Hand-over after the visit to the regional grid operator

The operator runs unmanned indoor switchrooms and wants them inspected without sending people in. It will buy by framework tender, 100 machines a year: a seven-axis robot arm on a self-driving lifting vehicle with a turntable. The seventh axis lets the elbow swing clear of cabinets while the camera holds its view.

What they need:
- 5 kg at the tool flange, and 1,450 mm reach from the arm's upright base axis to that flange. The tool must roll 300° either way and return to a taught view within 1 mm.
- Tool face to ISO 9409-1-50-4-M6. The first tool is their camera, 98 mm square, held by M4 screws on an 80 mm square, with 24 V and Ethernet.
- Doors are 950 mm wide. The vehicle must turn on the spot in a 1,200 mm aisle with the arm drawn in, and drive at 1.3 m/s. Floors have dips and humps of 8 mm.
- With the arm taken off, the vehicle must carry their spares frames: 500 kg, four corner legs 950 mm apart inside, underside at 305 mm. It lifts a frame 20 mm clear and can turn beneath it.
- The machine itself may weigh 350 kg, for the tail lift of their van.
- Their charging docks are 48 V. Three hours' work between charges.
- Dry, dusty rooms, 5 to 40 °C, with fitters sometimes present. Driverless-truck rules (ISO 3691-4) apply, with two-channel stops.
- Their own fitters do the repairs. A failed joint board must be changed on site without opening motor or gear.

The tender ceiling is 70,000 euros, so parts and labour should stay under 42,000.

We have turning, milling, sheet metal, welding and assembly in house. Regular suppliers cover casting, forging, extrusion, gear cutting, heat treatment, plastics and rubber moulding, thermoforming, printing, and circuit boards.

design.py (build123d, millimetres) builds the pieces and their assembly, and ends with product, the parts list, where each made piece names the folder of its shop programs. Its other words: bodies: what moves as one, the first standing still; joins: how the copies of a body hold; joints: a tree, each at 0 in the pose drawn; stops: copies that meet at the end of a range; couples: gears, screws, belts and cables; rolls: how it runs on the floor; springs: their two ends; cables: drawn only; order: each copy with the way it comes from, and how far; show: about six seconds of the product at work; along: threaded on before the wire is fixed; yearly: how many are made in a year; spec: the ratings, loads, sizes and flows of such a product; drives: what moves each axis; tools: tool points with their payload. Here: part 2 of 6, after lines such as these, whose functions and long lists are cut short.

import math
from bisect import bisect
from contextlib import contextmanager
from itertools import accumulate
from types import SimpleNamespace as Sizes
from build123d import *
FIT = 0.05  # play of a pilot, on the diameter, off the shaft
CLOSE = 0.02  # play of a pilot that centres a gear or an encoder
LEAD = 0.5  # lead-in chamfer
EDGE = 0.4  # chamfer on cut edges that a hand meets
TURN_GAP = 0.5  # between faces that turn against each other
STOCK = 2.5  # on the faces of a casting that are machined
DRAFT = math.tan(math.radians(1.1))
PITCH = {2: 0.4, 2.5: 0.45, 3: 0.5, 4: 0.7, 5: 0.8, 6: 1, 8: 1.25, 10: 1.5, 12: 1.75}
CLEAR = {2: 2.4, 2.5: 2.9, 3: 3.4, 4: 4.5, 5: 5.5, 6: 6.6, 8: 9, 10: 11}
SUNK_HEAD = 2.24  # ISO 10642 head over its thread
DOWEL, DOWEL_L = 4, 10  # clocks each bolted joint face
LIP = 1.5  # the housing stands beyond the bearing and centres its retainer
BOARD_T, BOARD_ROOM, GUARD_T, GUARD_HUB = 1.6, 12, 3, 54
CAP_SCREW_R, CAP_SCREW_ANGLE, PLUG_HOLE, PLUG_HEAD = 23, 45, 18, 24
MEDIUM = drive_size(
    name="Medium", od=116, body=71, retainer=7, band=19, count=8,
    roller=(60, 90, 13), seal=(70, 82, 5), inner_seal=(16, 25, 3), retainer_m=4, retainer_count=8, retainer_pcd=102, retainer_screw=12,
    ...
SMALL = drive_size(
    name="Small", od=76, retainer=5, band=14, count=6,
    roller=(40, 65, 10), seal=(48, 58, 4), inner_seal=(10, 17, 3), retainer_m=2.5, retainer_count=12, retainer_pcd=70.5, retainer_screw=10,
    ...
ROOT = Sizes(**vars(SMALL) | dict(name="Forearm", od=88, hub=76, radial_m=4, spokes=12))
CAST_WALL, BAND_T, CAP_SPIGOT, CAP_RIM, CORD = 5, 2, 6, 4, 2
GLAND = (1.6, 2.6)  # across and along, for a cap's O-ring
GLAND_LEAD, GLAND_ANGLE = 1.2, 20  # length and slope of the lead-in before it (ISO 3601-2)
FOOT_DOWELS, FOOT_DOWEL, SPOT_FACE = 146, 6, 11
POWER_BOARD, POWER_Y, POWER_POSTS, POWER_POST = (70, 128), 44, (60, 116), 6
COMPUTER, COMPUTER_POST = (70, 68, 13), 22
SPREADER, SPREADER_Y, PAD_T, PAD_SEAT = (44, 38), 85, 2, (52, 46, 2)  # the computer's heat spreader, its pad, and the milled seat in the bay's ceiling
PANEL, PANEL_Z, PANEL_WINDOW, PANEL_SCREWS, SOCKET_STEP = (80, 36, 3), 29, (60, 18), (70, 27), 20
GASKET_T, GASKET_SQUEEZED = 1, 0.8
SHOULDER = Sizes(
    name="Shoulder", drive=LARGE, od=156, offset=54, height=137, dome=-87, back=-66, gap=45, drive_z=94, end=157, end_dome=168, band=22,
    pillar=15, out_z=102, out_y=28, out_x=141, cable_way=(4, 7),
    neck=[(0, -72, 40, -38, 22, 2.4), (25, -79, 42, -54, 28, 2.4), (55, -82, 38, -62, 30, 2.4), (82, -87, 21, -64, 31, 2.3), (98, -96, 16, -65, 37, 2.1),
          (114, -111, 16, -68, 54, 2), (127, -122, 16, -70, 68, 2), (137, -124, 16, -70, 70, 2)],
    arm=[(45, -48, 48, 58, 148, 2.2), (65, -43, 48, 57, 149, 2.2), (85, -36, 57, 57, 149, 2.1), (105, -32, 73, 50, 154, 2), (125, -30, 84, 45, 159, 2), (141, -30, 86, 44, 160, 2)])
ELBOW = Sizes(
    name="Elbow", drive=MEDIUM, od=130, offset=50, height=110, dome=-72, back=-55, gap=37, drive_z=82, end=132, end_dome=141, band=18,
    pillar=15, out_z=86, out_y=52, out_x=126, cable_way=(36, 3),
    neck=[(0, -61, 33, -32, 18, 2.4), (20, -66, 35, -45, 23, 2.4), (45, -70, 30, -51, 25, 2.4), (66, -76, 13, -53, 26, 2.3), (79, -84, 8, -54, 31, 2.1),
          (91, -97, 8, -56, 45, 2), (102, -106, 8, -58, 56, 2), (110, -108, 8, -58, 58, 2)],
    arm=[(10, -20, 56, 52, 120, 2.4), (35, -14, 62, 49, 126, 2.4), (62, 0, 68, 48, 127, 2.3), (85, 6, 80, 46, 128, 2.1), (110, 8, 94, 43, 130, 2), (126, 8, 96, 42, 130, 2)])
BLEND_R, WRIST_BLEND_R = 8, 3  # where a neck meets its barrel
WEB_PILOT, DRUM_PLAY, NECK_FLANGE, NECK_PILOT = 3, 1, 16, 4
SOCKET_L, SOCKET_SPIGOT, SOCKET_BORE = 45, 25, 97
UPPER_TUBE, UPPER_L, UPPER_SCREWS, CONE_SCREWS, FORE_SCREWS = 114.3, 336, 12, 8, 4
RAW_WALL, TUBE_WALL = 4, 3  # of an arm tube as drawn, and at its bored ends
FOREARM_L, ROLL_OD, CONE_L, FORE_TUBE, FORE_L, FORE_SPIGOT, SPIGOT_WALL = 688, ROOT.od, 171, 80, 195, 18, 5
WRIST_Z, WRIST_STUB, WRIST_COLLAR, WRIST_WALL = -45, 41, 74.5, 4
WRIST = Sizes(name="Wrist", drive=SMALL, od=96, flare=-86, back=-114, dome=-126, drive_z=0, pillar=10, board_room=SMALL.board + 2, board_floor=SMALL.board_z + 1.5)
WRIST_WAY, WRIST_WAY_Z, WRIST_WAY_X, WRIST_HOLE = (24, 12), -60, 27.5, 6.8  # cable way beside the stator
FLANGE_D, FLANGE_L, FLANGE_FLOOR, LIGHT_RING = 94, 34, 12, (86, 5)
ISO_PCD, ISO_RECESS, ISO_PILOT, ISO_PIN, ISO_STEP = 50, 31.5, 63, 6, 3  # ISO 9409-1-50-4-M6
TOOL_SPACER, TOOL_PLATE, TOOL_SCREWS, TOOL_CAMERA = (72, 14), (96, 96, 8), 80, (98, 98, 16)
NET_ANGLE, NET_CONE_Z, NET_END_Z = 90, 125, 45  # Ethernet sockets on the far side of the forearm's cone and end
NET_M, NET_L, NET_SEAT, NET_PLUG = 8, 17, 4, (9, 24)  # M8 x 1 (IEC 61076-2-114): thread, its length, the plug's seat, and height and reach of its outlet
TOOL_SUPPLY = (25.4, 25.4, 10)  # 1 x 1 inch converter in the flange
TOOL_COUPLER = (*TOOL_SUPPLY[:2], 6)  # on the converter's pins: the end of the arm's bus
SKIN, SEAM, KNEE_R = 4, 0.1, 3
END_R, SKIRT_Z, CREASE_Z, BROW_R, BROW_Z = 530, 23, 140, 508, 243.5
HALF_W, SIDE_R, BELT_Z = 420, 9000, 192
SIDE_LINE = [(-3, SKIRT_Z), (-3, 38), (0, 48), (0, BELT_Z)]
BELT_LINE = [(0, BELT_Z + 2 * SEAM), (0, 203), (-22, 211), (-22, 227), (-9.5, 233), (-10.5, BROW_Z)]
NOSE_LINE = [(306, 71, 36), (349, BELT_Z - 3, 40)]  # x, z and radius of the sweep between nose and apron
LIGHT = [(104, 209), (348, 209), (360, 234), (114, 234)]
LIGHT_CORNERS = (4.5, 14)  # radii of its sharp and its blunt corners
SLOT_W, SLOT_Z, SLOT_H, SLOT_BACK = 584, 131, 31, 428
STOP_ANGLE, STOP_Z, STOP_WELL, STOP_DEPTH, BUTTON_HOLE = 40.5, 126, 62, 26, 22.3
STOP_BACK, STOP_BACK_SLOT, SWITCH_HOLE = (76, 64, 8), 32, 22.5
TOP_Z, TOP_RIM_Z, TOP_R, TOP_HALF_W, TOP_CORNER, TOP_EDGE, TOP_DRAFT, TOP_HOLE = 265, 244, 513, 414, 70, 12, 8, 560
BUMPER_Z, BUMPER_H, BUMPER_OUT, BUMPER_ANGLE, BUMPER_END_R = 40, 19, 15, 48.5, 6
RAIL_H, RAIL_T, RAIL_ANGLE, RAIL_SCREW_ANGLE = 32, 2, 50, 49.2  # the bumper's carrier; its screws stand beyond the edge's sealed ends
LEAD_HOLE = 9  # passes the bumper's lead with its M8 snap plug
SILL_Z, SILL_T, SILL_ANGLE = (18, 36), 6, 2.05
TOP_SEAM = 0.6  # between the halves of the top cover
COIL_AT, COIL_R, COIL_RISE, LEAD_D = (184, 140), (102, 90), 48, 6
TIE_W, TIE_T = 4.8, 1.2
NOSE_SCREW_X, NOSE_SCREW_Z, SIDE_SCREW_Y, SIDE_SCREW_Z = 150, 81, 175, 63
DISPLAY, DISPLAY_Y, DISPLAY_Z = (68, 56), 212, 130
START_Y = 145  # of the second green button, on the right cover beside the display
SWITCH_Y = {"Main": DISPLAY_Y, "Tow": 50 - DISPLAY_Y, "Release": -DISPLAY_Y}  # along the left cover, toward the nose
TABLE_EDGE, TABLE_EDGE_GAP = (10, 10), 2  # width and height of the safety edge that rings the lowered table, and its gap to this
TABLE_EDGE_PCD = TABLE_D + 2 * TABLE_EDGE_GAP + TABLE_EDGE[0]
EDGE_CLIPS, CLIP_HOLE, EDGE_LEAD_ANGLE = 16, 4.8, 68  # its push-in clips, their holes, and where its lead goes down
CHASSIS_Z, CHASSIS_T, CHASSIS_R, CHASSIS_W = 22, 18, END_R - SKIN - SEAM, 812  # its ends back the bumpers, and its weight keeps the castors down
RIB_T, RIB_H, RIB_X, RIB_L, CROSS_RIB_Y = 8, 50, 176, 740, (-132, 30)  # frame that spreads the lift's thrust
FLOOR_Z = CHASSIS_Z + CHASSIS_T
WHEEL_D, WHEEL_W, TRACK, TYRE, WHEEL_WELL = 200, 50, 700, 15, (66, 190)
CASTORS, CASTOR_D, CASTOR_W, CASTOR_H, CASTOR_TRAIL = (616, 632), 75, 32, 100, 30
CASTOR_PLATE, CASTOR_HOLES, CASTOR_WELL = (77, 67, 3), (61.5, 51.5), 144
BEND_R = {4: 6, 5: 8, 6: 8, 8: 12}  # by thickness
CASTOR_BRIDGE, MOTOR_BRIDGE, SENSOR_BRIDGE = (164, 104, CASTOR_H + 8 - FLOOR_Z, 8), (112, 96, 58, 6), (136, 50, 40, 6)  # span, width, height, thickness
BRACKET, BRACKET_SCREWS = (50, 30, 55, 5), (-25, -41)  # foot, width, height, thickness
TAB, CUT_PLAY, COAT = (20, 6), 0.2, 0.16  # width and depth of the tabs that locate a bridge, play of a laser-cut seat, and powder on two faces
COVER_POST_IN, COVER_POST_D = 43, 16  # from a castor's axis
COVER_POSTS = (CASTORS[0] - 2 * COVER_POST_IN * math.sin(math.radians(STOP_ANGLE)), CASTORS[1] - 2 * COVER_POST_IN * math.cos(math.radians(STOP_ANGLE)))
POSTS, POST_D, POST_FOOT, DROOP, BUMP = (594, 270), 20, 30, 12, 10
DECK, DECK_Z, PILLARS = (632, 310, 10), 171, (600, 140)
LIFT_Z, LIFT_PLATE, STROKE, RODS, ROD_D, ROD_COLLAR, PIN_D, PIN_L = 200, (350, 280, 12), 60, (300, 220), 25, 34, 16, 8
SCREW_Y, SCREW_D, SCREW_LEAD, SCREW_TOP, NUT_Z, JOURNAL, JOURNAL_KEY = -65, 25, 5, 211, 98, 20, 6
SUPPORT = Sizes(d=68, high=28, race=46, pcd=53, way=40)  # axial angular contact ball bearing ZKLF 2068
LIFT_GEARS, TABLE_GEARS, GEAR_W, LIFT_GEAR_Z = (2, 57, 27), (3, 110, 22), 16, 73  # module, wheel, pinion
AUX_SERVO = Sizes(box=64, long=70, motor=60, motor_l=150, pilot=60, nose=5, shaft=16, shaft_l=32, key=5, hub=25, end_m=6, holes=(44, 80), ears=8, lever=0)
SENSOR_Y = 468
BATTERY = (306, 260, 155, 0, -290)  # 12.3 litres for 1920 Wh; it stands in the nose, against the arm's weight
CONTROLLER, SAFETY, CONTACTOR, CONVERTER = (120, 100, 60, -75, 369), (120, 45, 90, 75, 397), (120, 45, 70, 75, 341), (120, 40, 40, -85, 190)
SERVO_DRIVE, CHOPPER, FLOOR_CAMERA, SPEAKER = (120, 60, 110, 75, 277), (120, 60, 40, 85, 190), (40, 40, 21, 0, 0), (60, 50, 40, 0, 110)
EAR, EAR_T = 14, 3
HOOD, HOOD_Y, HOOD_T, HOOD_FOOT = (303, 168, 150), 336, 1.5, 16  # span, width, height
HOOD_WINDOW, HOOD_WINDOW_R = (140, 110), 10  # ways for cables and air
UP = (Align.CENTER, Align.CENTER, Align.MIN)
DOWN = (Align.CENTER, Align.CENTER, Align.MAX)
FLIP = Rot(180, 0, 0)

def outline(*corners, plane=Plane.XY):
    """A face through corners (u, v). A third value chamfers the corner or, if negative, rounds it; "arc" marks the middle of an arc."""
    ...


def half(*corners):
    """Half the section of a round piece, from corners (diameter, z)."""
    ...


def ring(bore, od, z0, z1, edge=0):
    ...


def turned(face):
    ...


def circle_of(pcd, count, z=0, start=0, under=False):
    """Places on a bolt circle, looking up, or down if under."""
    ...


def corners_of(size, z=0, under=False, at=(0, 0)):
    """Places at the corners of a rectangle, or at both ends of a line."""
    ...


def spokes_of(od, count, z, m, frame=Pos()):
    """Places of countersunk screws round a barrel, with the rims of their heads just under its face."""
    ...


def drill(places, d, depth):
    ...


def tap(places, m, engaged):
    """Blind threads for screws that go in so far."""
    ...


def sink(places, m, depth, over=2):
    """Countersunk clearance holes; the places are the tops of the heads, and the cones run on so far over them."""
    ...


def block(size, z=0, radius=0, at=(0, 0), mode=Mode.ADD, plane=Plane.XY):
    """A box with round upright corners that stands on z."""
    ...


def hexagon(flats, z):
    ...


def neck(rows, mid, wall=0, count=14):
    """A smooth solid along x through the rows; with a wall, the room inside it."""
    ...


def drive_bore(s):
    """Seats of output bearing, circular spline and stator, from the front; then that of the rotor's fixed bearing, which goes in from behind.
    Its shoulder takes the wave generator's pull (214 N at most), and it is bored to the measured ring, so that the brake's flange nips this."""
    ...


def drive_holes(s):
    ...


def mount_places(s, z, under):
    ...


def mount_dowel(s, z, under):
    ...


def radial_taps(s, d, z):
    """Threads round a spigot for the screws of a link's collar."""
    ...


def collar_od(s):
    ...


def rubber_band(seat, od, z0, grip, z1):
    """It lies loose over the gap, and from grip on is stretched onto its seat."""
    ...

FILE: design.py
def make_computer():
    middle = (0, POWER_Y + POWER_POSTS[1] / 4)
    with BuildPart() as computer:
        block((*COMPUTER[:2], BOARD_T), radius=3, at=middle)
        block((*SPREADER, COMPUTER[2]), radius=2, at=(0, SPREADER_Y))
        drill(corners_of((POWER_POSTS[0], POWER_POSTS[1] / 2), BOARD_T, at=middle), 3.2, BOARD_T)
    return computer.part


def make_thermal_pad():
    """Squeezed to 1.4 against the foot, it passes the computer's 10 W with 3 K; the foot gives them on to the adapter plate."""
    with BuildPart() as pad:
        block((*SPREADER, PAD_T), radius=2, at=(0, SPREADER_Y))
    return pad.part


def make_panel_gasket():
    with BuildPart() as gasket:
        block((*PANEL[:2], GASKET_T), radius=3)
        block((*PANEL_WINDOW, GASKET_T), radius=6, mode=Mode.SUBTRACT)
        drill(corners_of(PANEL_SCREWS, GASKET_T), CLEAR[3], GASKET_T)
    return gasket.part


def make_connector_panel():
    with BuildPart() as panel:
        block(PANEL, radius=3)
        drill(corners_of(PANEL_SCREWS, PANEL[2]), CLEAR[3], PANEL[2])
        drill([Pos(k * SOCKET_STEP, 0, PANEL[2]) for k in (-1, 1)], 12, PANEL[2])  # M12 x 1 panel sockets
    return panel.part


# ================================================================ shoulder and elbow
def collar_frame(x, y, z):
    """The shoulder of a collar that opens toward +x, looking into its link."""
    return Pos(x, y, z) * Rot(0, -90, 0)


def collar(s, frame, od):
    """Bore and screw holes of the collar that a link sits on an output hub with."""
    end = s.collar - s.top
    add(frame * turned(half((0, 0), (s.hub, 0), (s.hub, end + LEAD), (s.hub + 2 * LEAD, end), (0, end))), mode=Mode.SUBTRACT)
    sink(spokes_of(od, s.spokes, s.radial_z - s.top, s.radial_m, frame), s.radial_m, (od - s.hub) / 2 + 1, over=0.5)  # clear of the neck's shoulder


def barrel_od(p, z, mid):
    return p.od - 2 * DRAFT * abs(z - mid)


def barrel(p, z0, z1, mid):
    return half((0, z0), (barrel_od(p, z0, mid), z0), (p.od, mid + 0.2), (barrel_od(p, z1, mid), z1), (0, z1))


def blended(body, branch, radius=BLEND_R):
    """A round body and the neck that grows from it, with a fillet where they meet."""
    with BuildPart() as casting:
        add([body, branch])
        seam = [edge for edge in casting.edges() if edge.length > 1 and max(part.shell().distance_to(edge @ 0.5) for part in (body, branch)) < 0.001]
        fillet(seam, radius)
    return casting.part


def cast_barrel(p, rows, z0, z1, mid):
    """Barrel and neck, with stock on both end faces."""
    return blended(turned(barrel(p, z0 - STOCK, z1 + STOCK, mid)), neck(rows, mid))


def band_seat(p):
    return p.od - 2 * BAND_T - 2.2


def mouth(p):
    """Bore that centres a cap."""
    return p.od - 10


def cap_seat(p, z, way):
    """Lead-in, O-ring gland and cap seat in the end face at z, which looks toward way."""
    gland, flare = mouth(p) + 2 * GLAND[0], 2 * GLAND_LEAD * math.tan(math.radians(GLAND_ANGLE))
    throat, floor, deep = (z - way * depth for depth in (GLAND_LEAD, GLAND_LEAD + GLAND[1], CAP_SPIGOT + 1))
    return half((0, z), (gland + flare, z), (gland, throat), (gland, floor), (mouth(p), floor), (mouth(p), deep), (0, deep))


def flange_z(p):
    return p.drive_z - p.drive.body


def housing_collar(p):
    return collar_frame(p.height, -p.offset, 0)


def housing_room(p, stock=0):
    """The cored room of a pitch housing: behind the drive's flange, and down the neck."""
    wall = flange_z(p) - p.drive.flange
    with BuildPart() as room:
        add(neck(p.neck, 0, CAST_WALL))
        revolve(ring(0, p.od - 1, wall - 2, p.od), Axis.Z, mode=Mode.SUBTRACT)
        with Locations(housing_collar(p)):
            Cylinder(p.od, 2 * CAST_WALL + 2, mode=Mode.SUBTRACT)
            Cylinder(p.drive.hub / 2 - 6, 2 * CAST_WALL + 8)
        revolve(ring(0, mouth(p) - 4, p.back - stock, wall - stock), Axis.Z)
    return room.part


def pitch_housing(p):
    s, front, seat = p.drive, p.gap - TURN_GAP, flange_z(p)
    with BuildPart() as housing:
        add(cast_barrel(p, p.neck, p.back, front, 0))
        for bore, z0, z1 in ((0, p.back - 5, p.back), (0, front, front + 5), (band_seat(p) - 0.6, p.gap - p.band / 2 - 0.3, front)):
            revolve(ring(bore, p.od + 6, z0, z1), Axis.Z, mode=Mode.SUBTRACT)
        with Locations(housing_collar(p)):
            Cylinder(collar_od(s) / 2, s.top - s.collar, align=DOWN)
        add(housing_room(p), mode=Mode.SUBTRACT)
        revolve(half((0, front), (s.od + 1, front), (s.od, front - LEAD), (s.od, seat), (s.neck + 1, seat), (s.neck, seat - LEAD), (s.neck, -10), (0, -10)), Axis.Z, mode=Mode.SUBTRACT)
        revolve(cap_seat(p, p.back, -1), Axis.Z, mode=Mode.SUBTRACT)
        collar(s, housing_collar(p), collar_od(s))
        drill(mount_places(s, seat, False), CLEAR[s.mount_m], s.flange)
        drill(mount_dowel(s, seat, False), DOWEL + 0.1, s.flange)
    return housing.part


def web_z(p):
    return p.drive_z + p.drive.top


def drum_end(p):
    return collar_frame(p.out_x, p.out_y, p.out_z)


def drum_throat(p):
    """Bore and length of the flange that ends a drum's neck."""
    return (MEDIUM.neck - 12, NECK_FLANGE) if p is SHOULDER else (ROOT.hub - 8, CAST_WALL + 1)


def drum_room(p, stock=0):
    """The cored room of a drum: under its cap, and up the neck."""
    top, (bore, length) = web_z(p) + p.drive.flange, drum_throat(p)
    with BuildPart() as room:
        add(neck(p.arm, p.out_z, CAST_WALL))
        revolve(ring(0, p.drive.hub + 10, web_z(p) - WEB_PILOT - 3, top + 3), Axis.Z, mode=Mode.SUBTRACT)
        with Locations(drum_end(p)):
            Cylinder(p.od, 2 * length, mode=Mode.SUBTRACT)
            Cylinder(bore / 2, 2 * length + 6)
        revolve(ring(0, mouth(p) - 4, top + stock, p.end + stock), Axis.Z)
    return room.part


def lid_places(p, z):
    return circle_of(p.drive.hub + 12, 2, z, 90)


def pitch_drum(p):
    s, back, web = p.drive, p.gap + TURN_GAP, web_z(p)
    bore, step = s.od + 2 * DRUM_PLAY, web - WEB_PILOT
    with BuildPart() as drum:
        add(cast_barrel(p, p.arm, back, p.end, p.out_z))
        for d, z0, z1 in ((0, back - 5, back), (0, p.end, p.end + 5), (band_seat(p), back, p.gap + p.band / 2)):
            revolve(ring(d, p.od + 12, z0, z1), Axis.Z, mode=Mode.SUBTRACT)
        if p is SHOULDER:
            add(drum_end(p) * turned(half((0, 0), (MEDIUM.neck - FIT, 0), (MEDIUM.neck - FIT, -NECK_PILOT, LEAD), (0, -NECK_PILOT))))
        else:
            add(drum_end(p) * turned(ring(0, collar_od(ROOT), ROOT.collar - ROOT.top, 0)))
        add(drum_room(p), mode=Mode.SUBTRACT)
        revolve(half((0, back), (bore, back), (bore, step), (s.hub, step), (s.hub, web), (s.pocket + 14, web), (s.pocket + 14, p.end), (0, p.end)), Axis.Z, mode=Mode.SUBTRACT)
        revolve(cap_seat(p, p.end, 1), Axis.Z, mode=Mode.SUBTRACT)
        drill(circle_of(s.face_pcd, s.count, web + s.flange, 180 / s.count), CLEAR[s.face_m], s.flange)
        drill(circle_of(s.face_pcd, 1, web + s.flange, 270 / s.count), DOWEL + 0.1, s.flange)
        drill(lid_places(p, web + s.flange), 3, s.flange + WEB_PILOT)
        if p is SHOULDER:
            tap([drum_end(p) * at for at in mount_places(MEDIUM, 0, True)], MEDIUM.mount_m, MEDIUM.mount_screw - MEDIUM.flange)
            drill([drum_end(p) * at for at in mount_dowel(MEDIUM, 0, True)], DOWEL, DOWEL_L / 2 + 1)
        else:
            collar(ROOT, drum_end(p), collar_od(ROOT))
    return drum.part


def pitch_band(p):
    return rubber_band(band_seat(p), p.od - 1, p.gap - p.band / 2, p.gap + 1, p.gap + p.band / 2)


def dome_z(od, high, d):
    """Height of a cap's dome at the diameter d; its middle is flat."""
    rise, flat = high - CAP_RIM, PLUG_HEAD / 2 + 1
    radius = ((od / 2 - flat) ** 2 + rise**2) / (2 * rise)
    return high - radius + math.sqrt(radius**2 - (d / 2 - flat) ** 2)


def dome(p, od, high, ceiling, hole):
    """Section of a cap: it bears on z = 0 and its spigot goes below, with a step that pushes the O-ring past the lead-in."""
    flat, spigot, brim = PLUG_HEAD + 2, mouth(p) - 2 * FIT, od - 2 * EDGE
    step = spigot + 2 * GLAND[0] - 2 * FIT
    return half((hole, ceiling), (min(64, spigot - 22), ceiling), (spigot - 6, 1), (spigot - 6, -CAP_SPIGOT), (spigot, -CAP_SPIGOT, LEAD),
                (spigot, -GLAND_LEAD), (step, -GLAND_LEAD), (step, 0), (od, 0, LEAD), (od, CAP_RIM - EDGE),
                (brim, dome_z(od, high, brim)), (0.7 * od, dome_z(od, high, 0.7 * od), "arc"), (flat, high), (hole, high))


def cap_sizes(p):
    """Diameter, height and ceiling of the cap over a servo board, and the height of its screw heads."""
    od, high = p.od if p is WRIST else round(barrel_od(p, p.back, 0), 1), p.back - p.dome
    return od, high, p.back - (p.drive_z + p.drive.guard_z - GUARD_T - p.pillar), round(dome_z(od, high, 2 * CAP_SCREW_R + 7), 1)


def joint_cap(p):
    od, high, ceiling, head = cap_sizes(p)
    with BuildPart() as cap:
        revolve(dome(p, od, high, ceiling, PLUG_HOLE), Axis.Z)
        sink(circle_of(2 * CAP_SCREW_R, 2, head, -CAP_SCREW_ANGLE), 3, head - ceiling)
    return cap.part


def lid_sizes(p):
    od, high = round(barrel_od(p, p.end, p.out_z), 1), p.end_dome - p.end
    return od, high, round(dome_z(od, high, p.drive.hub + 19) - 0.1, 1)


def drum_cap(p):
    od, high, head = lid_sizes(p)
    with BuildPart() as cap:
        revolve(dome(p, od, high, high - 4, PLUG_HOLE), Axis.Z)
        sink(lid_places(p, head), 3, head + 1)
    return cap.part


def centre_plug(d):
    return turned(half((0, -3), (PLUG_HOLE + 1, -3, 1), (PLUG_HOLE + 1, 0), (d, 0), (d, 1, 0.6), (0, 1)))


def o_ring(p):
    with BuildPart() as seal:
        Torus((mouth(p) + GLAND[0]) / 2, CORD / 2)
    return seal.part


# ================================================================ upper arm and forearm
def through_spokes(od, count, z, m):
    return [at * Pos(0, 0, 1) for at in spokes_of(od, count, z, m)]


def make_tube_socket():
    s, spigot, end = MEDIUM, UPPER_TUBE - 2 * TUBE_WALL - FIT, -SOCKET_L - SOCKET_SPIGOT
    with BuildPart() as socket:
        revolve(half((s.neck, 0, LEAD), (s.od, 0, LEAD), (s.od, -SOCKET_L, LEAD), (spigot, -SOCKET_L), (spigot, end, 1), (SOCKET_BORE, end, LEAD),
                     (SOCKET_BORE, -s.flange), (s.neck, -s.flange)), Axis.Z)
        drill(mount_places(s, 0, False), CLEAR[s.mount_m], s.flange)
        drill(mount_dowel(s, 0, False), DOWEL + 0.1, s.flange)
        drill(through_spokes(spigot, UPPER_SCREWS, end + SOCKET_SPIGOT / 2, 4), 4, 8)
    return socket.part


def arm_tube(od, length, spigot, count, m):
    bore, seat, deep = od - 2 * RAW_WALL, od - 2 * TUBE_WALL, spigot + 1
    with BuildPart() as tube:
        revolve(half((seat, 0, LEAD), (od, 0), (od, length), (seat, length, LEAD), (seat, length - deep), (bore, length - deep), (bore, deep), (seat, deep)), Axis.Z)
        for z in (spigot / 2, length - spigot / 2):
            sink(spokes_of(od, count, z, m), m, TUBE_WALL + 1)
    return tube.part


def make_upper_arm_tube():
    return arm_tube(UPPER_TUBE, UPPER_L, SOCKET_SPIGOT, UPPER_SCREWS, 4)


def make_forearm_tube():
    return arm_tube(FORE_TUBE, FORE_L, FORE_SPIGOT, FORE_SCREWS, 3)


def make_forearm_roll_housing():
    s, spigot = SMALL, ROLL_OD - 2 * TUBE_WALL - FIT
    with BuildPart() as housing:
        revolve(half(*drive_bore(s), (spigot, s.rear, 1), (spigot, s.rear + FORE_SPIGOT), (ROLL_OD, s.rear + FORE_SPIGOT, LEAD), (ROLL_OD, LIP, LEAD)), Axis.Z)
        drive_holes(s)
        tap(through_spokes(spigot, CONE_SCREWS, s.rear + FORE_SPIGOT / 2, 4), 4, 10.5)
    return housing.part


def make_forearm_band():
    return rubber_band(collar_od(ROOT), ROLL_OD, LIP + TURN_GAP, SMALL.collar + 1, SMALL.top)


def taper_port(wide, narrow, z):
    """A socket's place, square to a taper that runs between two corners (diameter, z)."""
    slope = (wide[0] - narrow[0]) / 2 / (narrow[1] - wide[1])
    return Rot(0, 0, NET_ANGLE) * Pos(wide[0] / 2 - slope * (z - wide[1]), 0, z) * Rot(0, 90 - math.degrees(math.atan(slope)), 0)


CONE_TAPER = (ROLL_OD, CONE_L / 3), (FORE_TUBE, CONE_L)
CONE_PORT = taper_port(*CONE_TAPER, NET_CONE_Z)


def make_forearm_cone():
    bore, spigot, end = ROLL_OD - 2 * TUBE_WALL, FORE_TUBE - 2 * TUBE_WALL, CONE_L + FORE_SPIGOT
    throat = spigot - 2 * SPIGOT_WALL
    with BuildPart() as cone:
        revolve(half((bore, 0, LEAD), (ROLL_OD, 0, LEAD), *CONE_TAPER, (spigot - FIT, CONE_L), (spigot - FIT, end, 1), (throat, end),
                     (throat, 2 * CONE_L / 3), (bore - 4, 2 * CONE_L / 3 - 7), (bore, CONE_L / 3)), Axis.Z)
        sink(spokes_of(ROLL_OD, CONE_SCREWS, FORE_SPIGOT / 2, 4), 4, TUBE_WALL + 1)
        drill(through_spokes(spigot, FORE_SCREWS, end - FORE_SPIGOT / 2, 3), 3, 7)
        drill([CONE_PORT * Pos(0, 0, 1)], NET_M, NET_L)
    return cone.part


FORE_END_L = FOREARM_L - WRIST_STUB - (ELBOW.out_x + SMALL.top - SMALL.rear - FORE_SPIGOT + CONE_L + FORE_L)
END_TAPER = (FORE_TUBE, 15), (SMALL.od, FORE_END_L - SMALL.band, LEAD)
END_PORT = taper_port(*END_TAPER, NET_END_Z)


def make_forearm_end():
    """Ends in the same spigot as a small output hub, so that both wrist housings are alike."""
    s, spigot = SMALL, FORE_TUBE - 2 * TUBE_WALL
    bore, shoulder = spigot - 2 * SPIGOT_WALL, FORE_END_L - s.band
    with BuildPart() as end:
        revolve(half((bore, -FORE_SPIGOT), (spigot - FIT, -FORE_SPIGOT, 1), (spigot - FIT, 0), (FORE_TUBE, 0), *END_TAPER, (s.hub - FIT, shoulder),
                     (s.hub - FIT, FORE_END_L, 1), (40, FORE_END_L, 1), (40, shoulder - 5), (bore, shoulder - 5)), Axis.Z)
        drill(through_spokes(spigot, FORE_SCREWS, -FORE_SPIGOT / 2, 3), 3, 7)
        radial_taps(s, s.hub, FORE_END_L + s.radial_z - s.top)
        drill([END_PORT * Pos(0, 0, 1)], NET_M, NET_L)
    return end.part


# ================================================================ wrist and tool
WRIST_FRAME = collar_frame(WRIST_STUB, 0, WRIST_Z)


def wrist_flare(wall, end):
    """The bell that widens a wrist housing round its board."""
    waist, rim, lip = SMALL.od - 2 * wall, WRIST.od - 3.5 * wall, WRIST.back + 5
    return [(waist, WRIST.flare), (waist + (rim - waist) / 4, (WRIST.flare + lip) / 2, "arc"), (rim, lip), (rim, end), (0, end)]


def wrist_body(stock=0):
    bell = turned(half((0, LIP + stock), (SMALL.od, LIP + stock), *wrist_flare(0, WRIST.back - stock))).rotate(Axis.Z, 180)
    return blended(bell, WRIST_FRAME * turned(ring(0, WRIST_COLLAR, SMALL.collar - SMALL.top - stock, WRIST_STUB)), WRIST_BLEND_R)


def make_wrist_housing():
    s = SMALL
    with BuildPart() as housing:
        add(wrist_body())
        revolve(half((0, LIP + 1), (s.od, LIP + 1), (s.od, LIP), *drive_bore(s), (s.od - 2 * WRIST_WALL, s.rear), *wrist_flare(WRIST_WALL, WRIST.back)), Axis.Z, mode=Mode.SUBTRACT)
        revolve(cap_seat(WRIST, WRIST.back, -1), Axis.Z, mode=Mode.SUBTRACT)
        revolve(ring(0, WRIST.board_room, WRIST.back, WRIST.board_floor), Axis.Z, mode=Mode.SUBTRACT)
        collar(s, WRIST_FRAME, WRIST_COLLAR)
        block((*WRIST_WAY[::-1], WRIST_STUB - WRIST_WAY_X), WRIST_WAY_X, 5, (0, WRIST_WAY_Z), Mode.SUBTRACT, Plane.YZ)
        drill(circle_of(2 * s.inlet_r, 1, s.rear, under=True), WRIST_HOLE, 9)
        drive_holes(s)
    return housing.part


TOOL_PORT = Pos(FLANGE_D / 2, 0, FLANGE_L - FLANGE_FLOOR - 6) * Rot(0, 90, 0)
NET_PORT = Rot(0, 0, -90) * TOOL_PORT


def make_tool_flange():
    """z = 0 on the output hub."""
    s, face, end = SMALL, FLANGE_L - ISO_STEP, SMALL.collar - SMALL.top
    rebate, ceiling = face - LIGHT_RING[1], FLANGE_L - FLANGE_FLOOR
    with BuildPart() as flange:
        revolve(half((0, ceiling), (s.hub - 4, ceiling), (s.hub - 4, 0), (s.hub, 0), (s.hub, end, LEAD), (WRIST_COLLAR, end), (WRIST_COLLAR, 0), (s.od + 2, 0), (FLANGE_D, 9),
                     (FLANGE_D, rebate), (LIGHT_RING[0], rebate), (LIGHT_RING[0], face, LEAD), (ISO_PILOT - FIT, face), (ISO_PILOT - FIT, FLANGE_L, LEAD),
                     (ISO_RECESS, FLANGE_L, LEAD), (ISO_RECESS, FLANGE_L - 6), (0, FLANGE_L - 6)), Axis.Z)
        sink(spokes_of(WRIST_COLLAR, s.count, s.radial_z - s.top, s.radial_m), s.radial_m, 8)
        drill(circle_of(ISO_PCD, 4, FLANGE_L, 45), 6, FLANGE_FLOOR)
        drill(circle_of(ISO_PCD, 1, FLANGE_L), ISO_PIN, 8)
        drill([TOOL_PORT, NET_PORT], NET_M, 20)  # M8 tool and Ethernet sockets
    return flange.part

def make_tool_supply():
    with BuildPart() as supply:
        block(TOOL_SUPPLY, radius=1.5)
    return supply.part


def make_tool_coupler():
    with BuildPart() as coupler:
        block(TOOL_COUPLER, radius=1.5)
    return coupler.part


def make_light_ring():
    return turned(ring(LIGHT_RING[0] + 0.1, FLANGE_D, 0, LIGHT_RING[1], LEAD))


def make_tool_spacer():
    """z = 0 on the tool flange."""
    od, top = TOOL_SPACER
    with BuildPart() as spacer:
        revolve(half((22, 0), (ISO_PILOT, 0), (ISO_PILOT, -2, LEAD), (od, -2, LEAD), (od, top, LEAD), (ISO_RECESS - FIT, top), (ISO_RECESS - FIT, top + 4, LEAD), (22, top + 4)), Axis.Z)
        drill(circle_of(ISO_PCD, 4, top, 45), CLEAR[6], top)
        drill(circle_of(ISO_PCD, 1, top), ISO_PIN + 0.1, top)
    return spacer.part


def make_tool_plate():
    top = TOOL_PLATE[2]
    with BuildPart() as plate:
        block(TOOL_PLATE, radius=4)
        chamfer(plate.edges().filter_by(Plane.XY), EDGE)
        drill([Pos(0, 0, top)], ISO_RECESS, top)
        sink(circle_of(ISO_PCD, 4, top, 45), 6, top)
        drill(corners_of((TOOL_SCREWS, TOOL_SCREWS), top), 4, top)
    return plate.part


def make_tool_camera():
    with BuildPart() as camera:
        block(TOOL_CAMERA, radius=4)
        chamfer(camera.faces().sort_by(Axis.Z)[-1].edges(), 1.5)
        revolve(ring(26, 70, TOOL_CAMERA[2] - 2, TOOL_CAMERA[2]), Axis.Z, mode=Mode.SUBTRACT)  # ring light round the lens
        for d, depth in ((CLEAR[4], TOOL_CAMERA[2]), (8, TOOL_CAMERA[2] / 2)):
            drill(corners_of((TOOL_SCREWS, TOOL_SCREWS), TOOL_CAMERA[2]), d, depth)
    return camera.part


def cable_tie(d, *heads, leads=(), tail=0):
    """A tie round a tube and the leads on it; its heads and these stand at the angles given."""
    with BuildPart() as tie:
        for grow, mode in ((TIE_T, Mode.ADD), (0, Mode.SUBTRACT)):
            big, small, x = d / 2 + grow, 3.2 + grow, d / 2 + 3.2
            c = (big - small) / x
            t = math.sqrt(1 - c * c)
            face = outline((big * c, big * t), (0, 0), (big * c, -big * t), (x + small * c, -small * t), (x + small, 0, "arc"), (x + small * c, small * t))
            Cylinder(big, TIE_W, mode=mode)
            for angle in leads:
                extrude(face.rotate(Axis.Z, angle), TIE_W / 2, both=True, mode=mode)
        with Locations(*[Rot(0, 0, head) * Pos(d / 2 + 3.5, 0, 0) for head in heads]):
            Box(6, 9, 8)
            if tail:
                Box(tail, TIE_T, TIE_W, rotation=(0, 35, 0), align=(Align.MIN, Align.CENTER, Align.CENTER))
    return tie.part


def coil_wrap(w):
    """Round the spare leads' rounds, which run along y; +x looks out of the coil."""
    with BuildPart() as wrap:
        for grow, mode in ((TIE_T, Mode.ADD), (0, Mode.SUBTRACT)):
            block((*[side + 2 * grow for side in w.bundle], w.width), -w.width / 2, LEAD_D / 2 + grow, (0, TIE_T + w.bundle[1] / 2), mode, Plane.XZ)
        if w.tail:
            with Locations((w.bundle[0] / 2 + 3.5, 0)):
                Box(6, 8, 9, align=UP)
                Box(w.tail, TIE_W, TIE_T, rotation=(0, 0, 40), align=(Align.MIN, Align.CENTER, Align.MIN))
    return wrap.part


# ================================================================ standard parts
KEYS = {2: 1.5, 2.5: 2, 3: 2.5, 4: 3, 5: 4, 6: 5, 8: 6, 10: 8}
LOW_KEYS = {3: 2, 4: 2.5, 5: 3, 6: 4, 8: 5, 10: 6}
CAP_HEADS = {2: 3.8, 2.5: 4.5, 3: 5.5, 4: 7, 5: 8.5, 6: 10, 8: 13, 10: 16}


def screw(standard, m, length):
    if standard == "ISO4762":
        top, head = m, [(m, 0), (CAP_HEADS[m], 0), (CAP_HEADS[m], m)]
    elif standard == "ISO7380":
        top, head = 0.55 * m, [(m, 0), (1.9 * m, 0), (1.5 * m, 0.35 * m, "arc"), (0.8 * m, 0.55 * m)]
    else:
        top, head = 0, [(m, (1 - SUNK_HEAD) * m / 2), (SUNK_HEAD * m, 0)]
    with BuildPart() as piece:
        revolve(half((0, -length), (m, -length, m / 10), *head, (0, top)), Axis.Z)
        extrude(hexagon((KEYS if standard == "ISO4762" else LOW_KEYS)[m], top), 0.45 * m, dir=(0, 0, -1), mode=Mode.SUBTRACT)
    return piece.part


def standoff_thread(m, length):
    return min(length - 0.5, 2.5 * m)


def standoff(m, length, stud):
    with BuildPart() as post:
        extrude(hexagon(CAP_HEADS[m], 0), length, dir=(0, 0, 1))
        Cylinder(m / 2, stud, align=DOWN)
        drill([Pos(0, 0, length)], m, standoff_thread(m, length))
    return post.part


def panel_socket(m, length):
    with BuildPart() as socket:
        extrude(hexagon(m + 3, 0), 3, dir=(0, 0, 1))
        revolve(ring(0, m, -length, 10), Axis.Z)
    return socket.part


def m12_plug():
    return turned(half((0, 6), (12, 6), (12, 0), (15, 0, LEAD), (15, 12), (13, 12), (13, 14), (15, 14), (15, 30), (9, 42), (0, 42)))


def make_ethernet_plug():
    """Angled: its lead leaves toward +x."""
    high, reach = NET_PLUG
    with BuildPart() as plug:
        revolve(ring(0, NET_M + 2, 0, high + 4.5, LEAD), Axis.Z)
        with Locations(Pos(0, 0, high) * Rot(0, 90, 0)):
            Cylinder(LEAD_D / 2 + 1, reach, align=UP)
        drill([FLIP], NET_M, 6)
    return plug.part


# ================================================================ vehicle covers, round the vehicle's middle; the nose looks to -y
def end_r(z):
    return END_R - max(z - CREASE_Z, 0) * (END_R - BROW_R) / (BROW_Z - CREASE_Z)


END_LINE = [(END_R, SKIRT_Z), (END_R, CREASE_Z), (BROW_R, BROW_Z)]
SIDE_AXIS = Axis((HALF_W - SIDE_R, 0, 0), (0, 0, 1))


def inset(line, wall):
    """A cover's line (r, z), moved inward by the wall; its ends keep their heights."""
    ways = [(Vector(*b) - Vector(*a)).normalized() for a, b in zip(line, line[1:])]
    normals = [Vector(-w.Y, w.X) for w in ways]
    knees = [Vector(*p) + (a + b) * (wall / (1 + a.dot(b))) for p, a, b in zip(line[1:], normals, normals[1:])]
    return [(line[0][0] - wall / ways[0].Y, line[0][1]), *[(p.X, p.Y) for p in knees], (line[-1][0] - wall / ways[-1].Y, line[-1][1])]


def swept(face, axis, angle):
    """A section in the XZ plane, swept by the angle to each side."""
    return Solid.revolve(face.rotate(axis, -angle), 2 * angle, axis)


def end_skin():
    return swept(outline(*END_LINE, *inset(END_LINE, SKIN)[::-1], plane=Plane.XZ), Axis.Z, 56).rotate(Axis.Z, -90)


def side_line(line, wall):
    """A side cover's outer or inner line, with its knees rounded as the sheet takes them."""
    line = inset([(HALF_W + dx, z) for dx, z in line], wall)
    bulges = [(b[0] - a[0]) * (c[1] - b[1]) > (b[1] - a[1]) * (c[0] - b[0]) for a, b, c in zip(line, line[1:], line[2:])]
    return [line[0], *[(*p, -KNEE_R - (SKIN - wall if bulge else wall)) for p, bulge in zip(line[1:], bulges)], line[-1]]


def side_skin(line):
    return swept(outline(*side_line(line, 0), *side_line(line, SKIN)[::-1], plane=Plane.XZ), SIDE_AXIS, 2.5)


def corner(dx, r):
    """Where the side, moved out by dx, meets the end's circle of radius r."""
    centre = HALF_W - SIDE_R
    x = ((SIDE_R + dx) ** 2 - r**2 - centre**2) / (-2 * centre)
    return x, math.sqrt(r * r - x * x)


def end_edge(line):
    return [(corner(dx, end_r(z))[0], z) for dx, z in line]


def both_sides(right):
    return outline(*right, *[(-c[0], *c[1:]) for c in right[::-1]], plane=Plane.XZ)


def light_outline(side, less=0):
    (a, low), (b, _), (c, high), (d, _) = LIGHT
    corners = (a + 1.5 * less, low + less), (b - less, low + less), (c - 1.5 * less, high - less), (d + less, high - less)
    return outline(*[(side * x, z, -r) for (x, z), r in zip(corners, LIGHT_CORNERS * 2)], plane=Plane.XZ)


def stop_outline():
    turn = math.radians(STOP_ANGLE)
    return Plane.XZ * Pos(END_R * math.sin(turn), STOP_Z) * Face(Wire([Edge.make_ellipse(STOP_WELL / 2 * math.cos(turn), STOP_WELL / 2)]))


def nose_outline():
    edge = [(*c, -4.5 * (k in (2, 3))) for k, c in enumerate(end_edge(BELT_LINE))]
    slot = both_sides([(SLOT_W / 2, SLOT_Z, -4.5), (SLOT_W / 2, SLOT_Z + SLOT_H, -4.5)])
    return (both_sides([*[(x - SEAM, z + SEAM, -r) for x, z, r in NOSE_LINE], *edge]) - [slot, light_outline(1), light_outline(-1), stop_outline()]).face()


def apron_outline():
    return (both_sides([*end_edge(SIDE_LINE), *[(x, z, -r) for x, z, r in NOSE_LINE[::-1]]]) - stop_outline()).face()


def end_cover(face):
    with BuildPart() as cover:
        add(end_skin())
        extrude(face, END_R + 10, dir=(0, -1, 0), mode=Mode.INTERSECT)
    return cover.part


def make_right_light_lens():
    return end_cover(light_outline(1, SEAM))


def make_left_light_lens():
    with BuildPart() as lens:
        mirror(make_right_light_lens(), Plane.YZ)
    return lens.part


def side_outline(line, window=False):
    """Ends just inside the end covers."""
    line = sorted(line + [(0, CREASE_Z)] * (line is SIDE_LINE), key=lambda c: c[1])
    right = [(corner(dx, end_r(z) - SKIN - 0.4)[1], z, -4.5 * (line[0][1] < z < line[-1][1])) for dx, z in line]
    face = outline(*right, *[(-y, z, r) for y, z, r in right[::-1]], plane=Plane.YZ)
    opening = outline(*[(DISPLAY_Y + u * DISPLAY[0] / 2, DISPLAY_Z + v * DISPLAY[1] / 2, -4.5) for u, v in ((-1, -1), (1, -1), (1, 1), (-1, 1))], plane=Plane.YZ)
    return (face - opening).face() if window else face


def side_cover(line, window=False):
    with BuildPart() as cover:
        add(side_skin(line))
        extrude(side_outline(line, window), HALF_W + 10, dir=(1, 0, 0), mode=Mode.INTERSECT)
    return cover.part


def lug(r, angle, z, centre=0):
    """A screw's place on a cover's outer face, looking outward."""
    return Pos(centre, 0, z) * Rot(0, 0, angle) * Pos(r, 0, 0) * Rot(0, 90, 0)


NOSE_SCREWS = [lug(END_R, -90 + side * math.degrees(math.asin(NOSE_SCREW_X / END_R)), NOSE_SCREW_Z) for side in (-1, 1)]
SIDE_SCREWS = [lug(SIDE_R, side * math.degrees(math.asin(SIDE_SCREW_Y / SIDE_R)), SIDE_SCREW_Z, HALF_W - SIDE_R) for side in (-1, 1)]
BUMPER_LEAD = lug(END_R, -79, BUMPER_Z + 4)  # the edge's lead leaves its back, through rail and apron
RAIL_ANGLES = (-RAIL_SCREW_ANGLE, RAIL_SCREW_ANGLE)
START_AT = lug(SIDE_R, math.degrees(math.asin(START_Y / SIDE_R)), DISPLAY_Z, HALF_W - SIDE_R)
SWITCHES = {kind: lug(SIDE_R, math.degrees(math.asin(y / SIDE_R)), DISPLAY_Z, HALF_W - SIDE_R) for kind, y in SWITCH_Y.items()}


def rail_screws(r, toward, z=CHASSIS_Z + CHASSIS_T / 2):
    """They go through rail and apron into the chassis's edge."""
    return [lug(r, toward + angle, z) for angle in RAIL_ANGLES]


def pierced(cover, places, d=CLEAR[5]):
    with BuildPart() as piece:
        add(cover)
        drill([at * Pos(0, 0, 1) for at in places], d, SKIN + 2)
    return piece.part


def make_apron():
    apron = pierced(end_cover(apron_outline()), [BUMPER_LEAD], LEAD_HOLE)
    return pierced(apron, [*rail_screws(END_R, -90), *[lug(END_R, angle, BUMPER_Z) for angle in (-110, -70)]])  # tooling holes behind the bumper


def make_nose():
    return pierced(end_cover(nose_outline()), NOSE_SCREWS)


def make_right_side_cover():
    return pierced(pierced(side_cover(SIDE_LINE, window=True), SIDE_SCREWS), [START_AT], SWITCH_HOLE)


def make_left_side_cover():
    return pierced(pierced(side_cover(SIDE_LINE), SIDE_SCREWS), SWITCHES.values(), SWITCH_HOLE)


def make_side_belt():
    return side_cover(BELT_LINE)


def top_body(wall, low=TOP_RIM_Z):
    """The top cover as a solid, less a wall."""
    slope = math.tan(math.radians(TOP_DRAFT))
    with BuildPart() as body:
        for z in (low, TOP_Z - wall):
            less = wall * math.hypot(1, slope) + (z - TOP_RIM_Z) * slope
            with BuildSketch(Plane.XY.offset(z)) as plan:
                r, dx = TOP_R - less, TOP_HALF_W - HALF_W - less
                x, y = corner(dx, r)
                add(outline((x, -y), (HALF_W + dx, 0, "arc"), (x, y), (0, r, "arc"), (-x, y), (-HALF_W - dx, 0, "arc"), (-x, -y), (0, -r, "arc")))
                fillet(plan.vertices(), TOP_CORNER - less)
        loft(ruled=True)
        fillet(body.faces().sort_by(Axis.Z)[-1].edges(), TOP_EDGE - wall)
    return body.part


def edge_clips(z):
    return circle_of(TABLE_EDGE_PCD, EDGE_CLIPS, z, 180 / EDGE_CLIPS)


def make_top_cover():
    """Front or rear half. With the lift raised and the table edge unclipped, each is unscrewed and drawn out from under the turntable."""
    with BuildPart() as cover:
        add(top_body(0))
        add(top_body(SKIN, TOP_RIM_Z - 1), mode=Mode.SUBTRACT)
        drill([Pos(0, 0, TOP_Z)], TOP_HOLE, SKIN)
        sink(corners_of(PILLARS, TOP_Z) + corners_of(COVER_POSTS, TOP_Z), 4, SKIN)
        drill(edge_clips(TOP_Z), CLIP_HOLE, SKIN)
        drill(circle_of(TABLE_EDGE_PCD, 2, TOP_Z, EDGE_LEAD_ANGLE), LEAD_HOLE, SKIN)
        split(bisect_by=Plane.XZ.offset(TOP_SEAM / 2))
    return cover.part


def make_table_edge():
    """z = 0 on the top cover. A hand that reaches under the raised table lies on it, and trips it before the table can press that hand on the cover."""
    (wide, high), barb = TABLE_EDGE, SKIN + SEAM
    inner, outer, crown = TABLE_EDGE_PCD - wide, TABLE_EDGE_PCD + wide, wide / 2 - 1
    with BuildPart() as edge:
        revolve(half((inner, 0), (outer, 0), (outer, high, -crown), (inner, high, -crown)), Axis.Z)
        with Locations(*edge_clips(0)):
            Cylinder(CLIP_HOLE / 2 - SEAM, barb, align=DOWN)
        with Locations(*edge_clips(-barb)):
            Cone(CLIP_HOLE / 2 - 1, CLIP_HOLE / 2 + 0.5, 4, align=DOWN)
    return edge.part


BRIDGE_TOP = FLOOR_Z + CASTOR_BRIDGE[2]


def make_cover_post():
    high = TOP_Z - SKIN - BRIDGE_TOP
    with BuildPart() as post:
        revolve(ring(0, COVER_POST_D, 0, high), Axis.Z)
        tap([FLIP, Pos(0, 0, high)], 4, 8)
    return post.part


def slot_plate(z):
    r = end_r(z + SKIN) - SKIN - SEAM
    x = math.sqrt(r * r - (SLOT_BACK - SKIN) ** 2)
    return outline((-x, SKIN - SLOT_BACK), (0, -r, "arc"), (x, SKIN - SLOT_BACK))


def make_slot_floor():
    with BuildPart() as floor:
        extrude(slot_plate(SLOT_Z - SKIN), SKIN, dir=(0, 0, 1))
        block((56, 2 * (SENSOR_Y + 28 - SLOT_BACK), SKIN), radius=27, at=(0, -SLOT_BACK), mode=Mode.SUBTRACT)
    return floor.part


def make_slot_roof():
    with BuildPart() as roof:
        extrude(slot_plate(SLOT_Z + SLOT_H), SKIN, dir=(0, 0, 1))
    return roof.part


SLOT_WALL_L = SLOT_W / 2 - 28


def make_slot_wall():
    with BuildPart() as wall:
        block((SLOT_WALL_L, SLOT_H, SKIN))
    return wall.part


STOP_FRAME = lug(END_R - STOP_DEPTH, STOP_ANGLE - 90, STOP_Z)


def make_stop_well():
    """The stop button stands on z = 0; the rim follows the inside of the covers."""
    inside = turned(outline((0, SKIRT_Z), *inset(END_LINE, SKIN + SEAM), (0, BROW_Z), plane=Plane.XZ))
    with BuildPart() as well:
        revolve(half((BUTTON_HOLE, -3), (STOP_WELL + 12, -3, LEAD), (STOP_WELL + 12, STOP_DEPTH), (STOP_WELL, STOP_DEPTH), (STOP_WELL - 4, 0), (BUTTON_HOLE, 0)), Axis.Z)
        add(STOP_FRAME.inverse() * inside, mode=Mode.INTERSECT)
    return well.part


def make_stop_back():
    """Takes the blow on a stop button. x points down; the slot is open to the side that the button leaves by."""
    (high, wide, t), slot = STOP_BACK, STOP_BACK_SLOT / 2
    x, near = high / 2, high / 2 - wide
    with BuildPart() as back:
        extrude(outline((-x, near, -3), (-slot, near, -3), (-slot, 0), (0, slot, "arc"), (slot, 0), (slot, near, -3), (x, near, -3), (x, x, -8), (-x, x, -8)), t, dir=(0, 0, 1))
    return back.part


RAIL_R = END_R + SEAM + RAIL_T


def make_bumper_rail():
    low, high = BUMPER_Z - RAIL_H / 2, BUMPER_Z + RAIL_H / 2
    with BuildPart() as rail:
        add(swept(outline((RAIL_R - RAIL_T, low), (RAIL_R, low), (RAIL_R, high), (RAIL_R - RAIL_T, high), plane=Plane.XZ), Axis.Z, RAIL_ANGLE))
        drill(rail_screws(RAIL_R + 1, 0), CLEAR[5], RAIL_T + 2)
        drill([Rot(0, 0, 90) * BUMPER_LEAD * Pos(0, 0, RAIL_T + 1)], LEAD_HOLE, RAIL_T + 2)
    return rail.part


def make_bumper():
    low, high = BUMPER_Z - BUMPER_H / 2, BUMPER_Z + BUMPER_H / 2
    knee = END_R + BUMPER_OUT - BUMPER_H / 2
    with BuildPart() as edge:
        add(swept(outline((RAIL_R, low), (knee, low), (END_R + BUMPER_OUT, BUMPER_Z, "arc"), (knee, high), (RAIL_R, high), plane=Plane.XZ), Axis.Z, BUMPER_ANGLE))
        caps = edge.faces().sort_by(SortBy.AREA)[:2].edges()
        fillet([rim for rim in caps if math.hypot(rim.center().X, rim.center().Y) > RAIL_R + 1], BUMPER_END_R)
    return edge.part


def make_sill_strip():
    (low, high), x = SILL_Z, HALF_W + SIDE_LINE[0][0] + SEAM
    with BuildPart() as strip:
        add(swept(outline((x, low), (x + SILL_T, low, -3), (x + SILL_T, high, -3), (x, high), plane=Plane.XZ), SIDE_AXIS, SILL_ANGLE))
    return strip.part


def make_led_strip():
    line = [(end_r(z), z) for z in (LIGHT[0][1] + 7, LIGHT[2][1] - 7)]
    with BuildPart() as strip:
        add(swept(outline(*inset(line, SKIN + SEAM), *inset(line, SKIN + 4)[::-1], plane=Plane.XZ), Axis.Z, 13))
    return strip.part


def make_display():
    """Its face looks to +z; its flange lies behind the cover."""
    with BuildPart() as display:
        block((DISPLAY[1] - 1, DISPLAY[0] - 1, 2), -SKIN - 0.2, 4.5)
        block((DISPLAY[1] + 14, DISPLAY[0] + 14, 14), -SKIN - 14.15, 3)
    return display.part


# ================================================================ chassis
COVER_SCREWS = [Rot(0, 0, turn) * at for turn in (0, 180) for at in NOSE_SCREWS + SIDE_SCREWS]
LIFT_SERVO_X = -LIFT_GEARS[0] * sum(LIFT_GEARS[1:]) / 2
TABLE_SERVO_Y = TABLE_GEARS[0] * sum(TABLE_GEARS[1:]) / 2
MOTOR_TABS = (0, MOTOR_BRIDGE[0] - MOTOR_BRIDGE[3])
SENSOR_TABS, SENSOR_SCREWS = (SENSOR_BRIDGE[0] - SENSOR_BRIDGE[3], 0), (SENSOR_BRIDGE[0] - 37, 0)
LEFT_DRIVE = (*SERVO_DRIVE[:3], -SERVO_DRIVE[3], SERVO_DRIVE[4])
SCANNER = (60, 60, SLOT_Z - SKIN - 2 - FLOOR_Z - SENSOR_BRIDGE[2], 0, 0)
CHARGER = (*SCANNER[:2], SCANNER[2] + SENSOR_BRIDGE[2], 0, SENSOR_Y)
BRACKETS = [at * Rot(0, -90, 0) * Pos(-SKIN - 0.25 * (k % 4 < 2) - 0.02, 0, FLOOR_Z - at.position.Z) for k, at in enumerate(COVER_SCREWS)]
HOOD_SCREWS = (HOOD[0] + HOOD_FOOT + 2, HOOD[1] - 60)


def ears_of(unit, z):
    return corners_of((unit[0] + EAR, 0), z, at=unit[3:])


def support_dowels(z):
    """The lift screw's bearing is pushed against them, as the teeth push it: they set the gears' distance."""
    return [Pos(0, SCREW_Y, z) * Rot(0, 0, angle) * Pos((SUPPORT.d + FOOT_DOWEL + CLOSE) / 2, 0) for angle in (-60, 60)]


def chassis_plan():
    """Outline, openings, and slots for the bridges' tabs."""
    with BuildSketch() as plan:
        Circle(CHASSIS_R)
        Rectangle(CHASSIS_W, 2 * CHASSIS_R + 2, mode=Mode.INTERSECT)
        with GridLocations(TRACK, 0, 2, 1):
            RectangleRounded(*WHEEL_WELL, 10, mode=Mode.SUBTRACT)
        with Locations(*corners_of(CASTORS)):
            Circle(CASTOR_WELL / 2, mode=Mode.SUBTRACT)
        with Locations(Pos(), *corners_of(RODS)):
            Circle(15, mode=Mode.SUBTRACT)  # floor camera's window, and ways for a key
        with Locations((0, SCREW_Y)):
            Circle(SUPPORT.way / 2, mode=Mode.SUBTRACT)
        with Locations(*corners_of(MOTOR_TABS, at=(LIFT_SERVO_X, SCREW_Y))):
            RectangleRounded(TAB[0] + CUT_PLAY, MOTOR_BRIDGE[3] + 3, 1, mode=Mode.SUBTRACT)
        with Locations(*corners_of(SENSOR_TABS, at=(0, -SENSOR_Y))):
            RectangleRounded(SENSOR_BRIDGE[3] + 3, TAB[0] + CUT_PLAY + 2 * COAT, 1, mode=Mode.SUBTRACT)
    return plan.face()


def make_chassis():
    t = CHASSIS_T
    with BuildPart() as plate:
        extrude(chassis_plan(), t, dir=(0, 0, 1))
        chamfer(plate.edges().filter_by(Plane.XY), EDGE)
        drill(support_dowels(t), FOOT_DOWEL, 8)
        drill(corners_of(SENSOR_SCREWS, t, at=(0, -SENSOR_Y)), 6, t)
        tap(rail_screws(CHASSIS_R, -90, t / 2) + rail_screws(CHASSIS_R, 90, t / 2), 5, 6)
        drill([Pos(0, SCREW_Y) * at for at in circle_of(SUPPORT.pcd, 4, t)], 6, t)
        sink(corners_of(POSTS, under=True), 10, t)
        drill([FLIP], 44, 8)  # widens the floor camera's window downward, clear of its view
        for unit in (BATTERY, CONTROLLER, SAFETY, CONTACTOR, CONVERTER, SERVO_DRIVE, LEFT_DRIVE, FLOOR_CAMERA, SPEAKER, CHOPPER, CHARGER):
            drill(ears_of(unit, t), 5, t)
        drill([at * Pos(x, 0, -CHASSIS_Z) for at in BRACKETS for x in BRACKET_SCREWS], 5, t)
        drill(corners_of(HOOD_SCREWS, t, at=(0, HOOD_Y)), 5, t)
        chamfer([edge for edge in plate.edges().group_by(Axis.Z)[0] if edge.is_closed and round(2 * edge.radius, 2) in PITCH], EDGE)  # the threads' lower mouths
    return plate.part


def rib(length):
    with BuildPart() as bar:
        block((length, RIB_T, RIB_H))
    return bar.part


def make_side_rib():
    return rib(RIB_L)


def make_cross_rib():
    return rib(2 * RIB_X - RIB_T)


def bridge(size, holes, m, bore=0, posts=0, tabs=False):
    """A channel that stands on its legs and spans along x."""
    x, (width, high, t) = size[0] / 2, size[1:]
    right = [(x - t, high - t, -BEND_R[t]), (x - t, 0), (x, 0), (x, high, -BEND_R[t] - t)]
    with BuildPart() as channel:
        extrude(both_sides(right), width / 2, both=True)
        if tabs:
            for side in (-1, 1):
                block((t, *TAB), -TAB[1], at=(side * (x - t / 2), 0))
        drill(corners_of(holes, high), m, t)
        if posts:
            drill(corners_of((0, posts), high), CLEAR[4] + 0.3, t)
        if bore:
            drill([Pos(0, 0, high)], bore, t)
    return channel.part


def make_castor_bridge():
    return bridge(CASTOR_BRIDGE, CASTOR_HOLES, 8, posts=2 * COVER_POST_IN)


def make_motor_bridge():
    return bridge(MOTOR_BRIDGE, AUX_SERVO.holes, 6, AUX_SERVO.pilot - FIT + CUT_PLAY, tabs=True)


def make_sensor_bridge():
    with BuildPart() as channel:
        add(bridge(SENSOR_BRIDGE, (SCANNER[0] + EAR, 0), 5, tabs=True))
        drill(corners_of(SENSOR_SCREWS, SENSOR_BRIDGE[2]), CLEAR[6], SENSOR_BRIDGE[3])
    return channel.part


def angle_section(size):
    """A bent angle that stands on z = 0; its upright's outer face lies on x = 0."""
    foot, _, high, t = size
    return outline((-foot, 0), (0, 0, -BEND_R[t] - t), (0, high), (-t, high), (-t, t, -BEND_R[t]), (-foot, t), plane=Plane.XZ)


def make_cover_bracket():
    t = BRACKET[3]
    with BuildPart() as bracket:
        extrude(angle_section(BRACKET), BRACKET[1] / 2, both=True)
        drill([lug(0, 0, z - FLOOR_Z) for z in (NOSE_SCREW_Z, SIDE_SCREW_Z)], 5, t)
        drill([Pos(x, 0, t) for x in BRACKET_SCREWS], CLEAR[5] + 0.7, t)  # room to set the cover
    return bracket.part


def make_control_hood():
    x, t = HOOD[0] / 2, HOOD_T
    right = [(x - t, HOOD[2] - t, -t), (x - t, 0, -2 * t), (x + HOOD_FOOT, 0), (x + HOOD_FOOT, t), (x, t, -t), (x, HOOD[2], -2 * t)]
    with BuildPart() as hood:
        extrude(both_sides(right), HOOD[1] / 2, both=True)
        drill(corners_of(HOOD_SCREWS, t), CLEAR[5] + 1, t)
        block((*HOOD_WINDOW, HOOD[0]), -x, HOOD_WINDOW_R, (0, HOOD[2] / 2), Mode.SUBTRACT, Plane.YZ)
    return hood.part


def eared(unit):
    """A cased unit with a mounting ear at each end."""
    with BuildPart() as case:
        block(unit[:3], radius=3)
        block((unit[0] + 2 * EAR, min(unit[1] - 8, 60), EAR_T), radius=3)
        drill(corners_of((unit[0] + EAR, 0), EAR_T), CLEAR[5], EAR_T)
    return case.part


def finned(unit):
    with BuildPart() as case:
        add(eared(unit))
        with Locations((0, 0, unit[2])), GridLocations(12, 0, unit[0] // 12 - 1, 1):
            Box(6, unit[1], 8, align=DOWN, mode=Mode.SUBTRACT)
    return case.part


def make_battery():
    with BuildPart() as battery:
        add(eared(BATTERY))
        block((110, 14, 16), 132, at=(0, BATTERY[1] / 2 + 7))  # handle: it slides out through the nose
        block((86, 8, 16), 132, at=(0, BATTERY[1] / 2 + 4), mode=Mode.SUBTRACT)
    return battery.part


def make_laser_scanner():
    top = SCANNER[2] + SKIN + SLOT_H + 1
    with BuildPart() as scanner:
        add(eared(SCANNER))
        revolve(half((0, SCANNER[2]), (52, SCANNER[2]), (44, top, -6), (0, top)), Axis.Z)
    return scanner.part


def make_charging_contacts():
    with BuildPart() as contacts:
        add(eared(CHARGER))
        block((36, 36, SKIN + SLOT_H), CHARGER[2], 4)
        for x in (-10, 10):
            block((12, 40, 16), CHARGER[2] + 13, at=(x, -36))
    return contacts.part
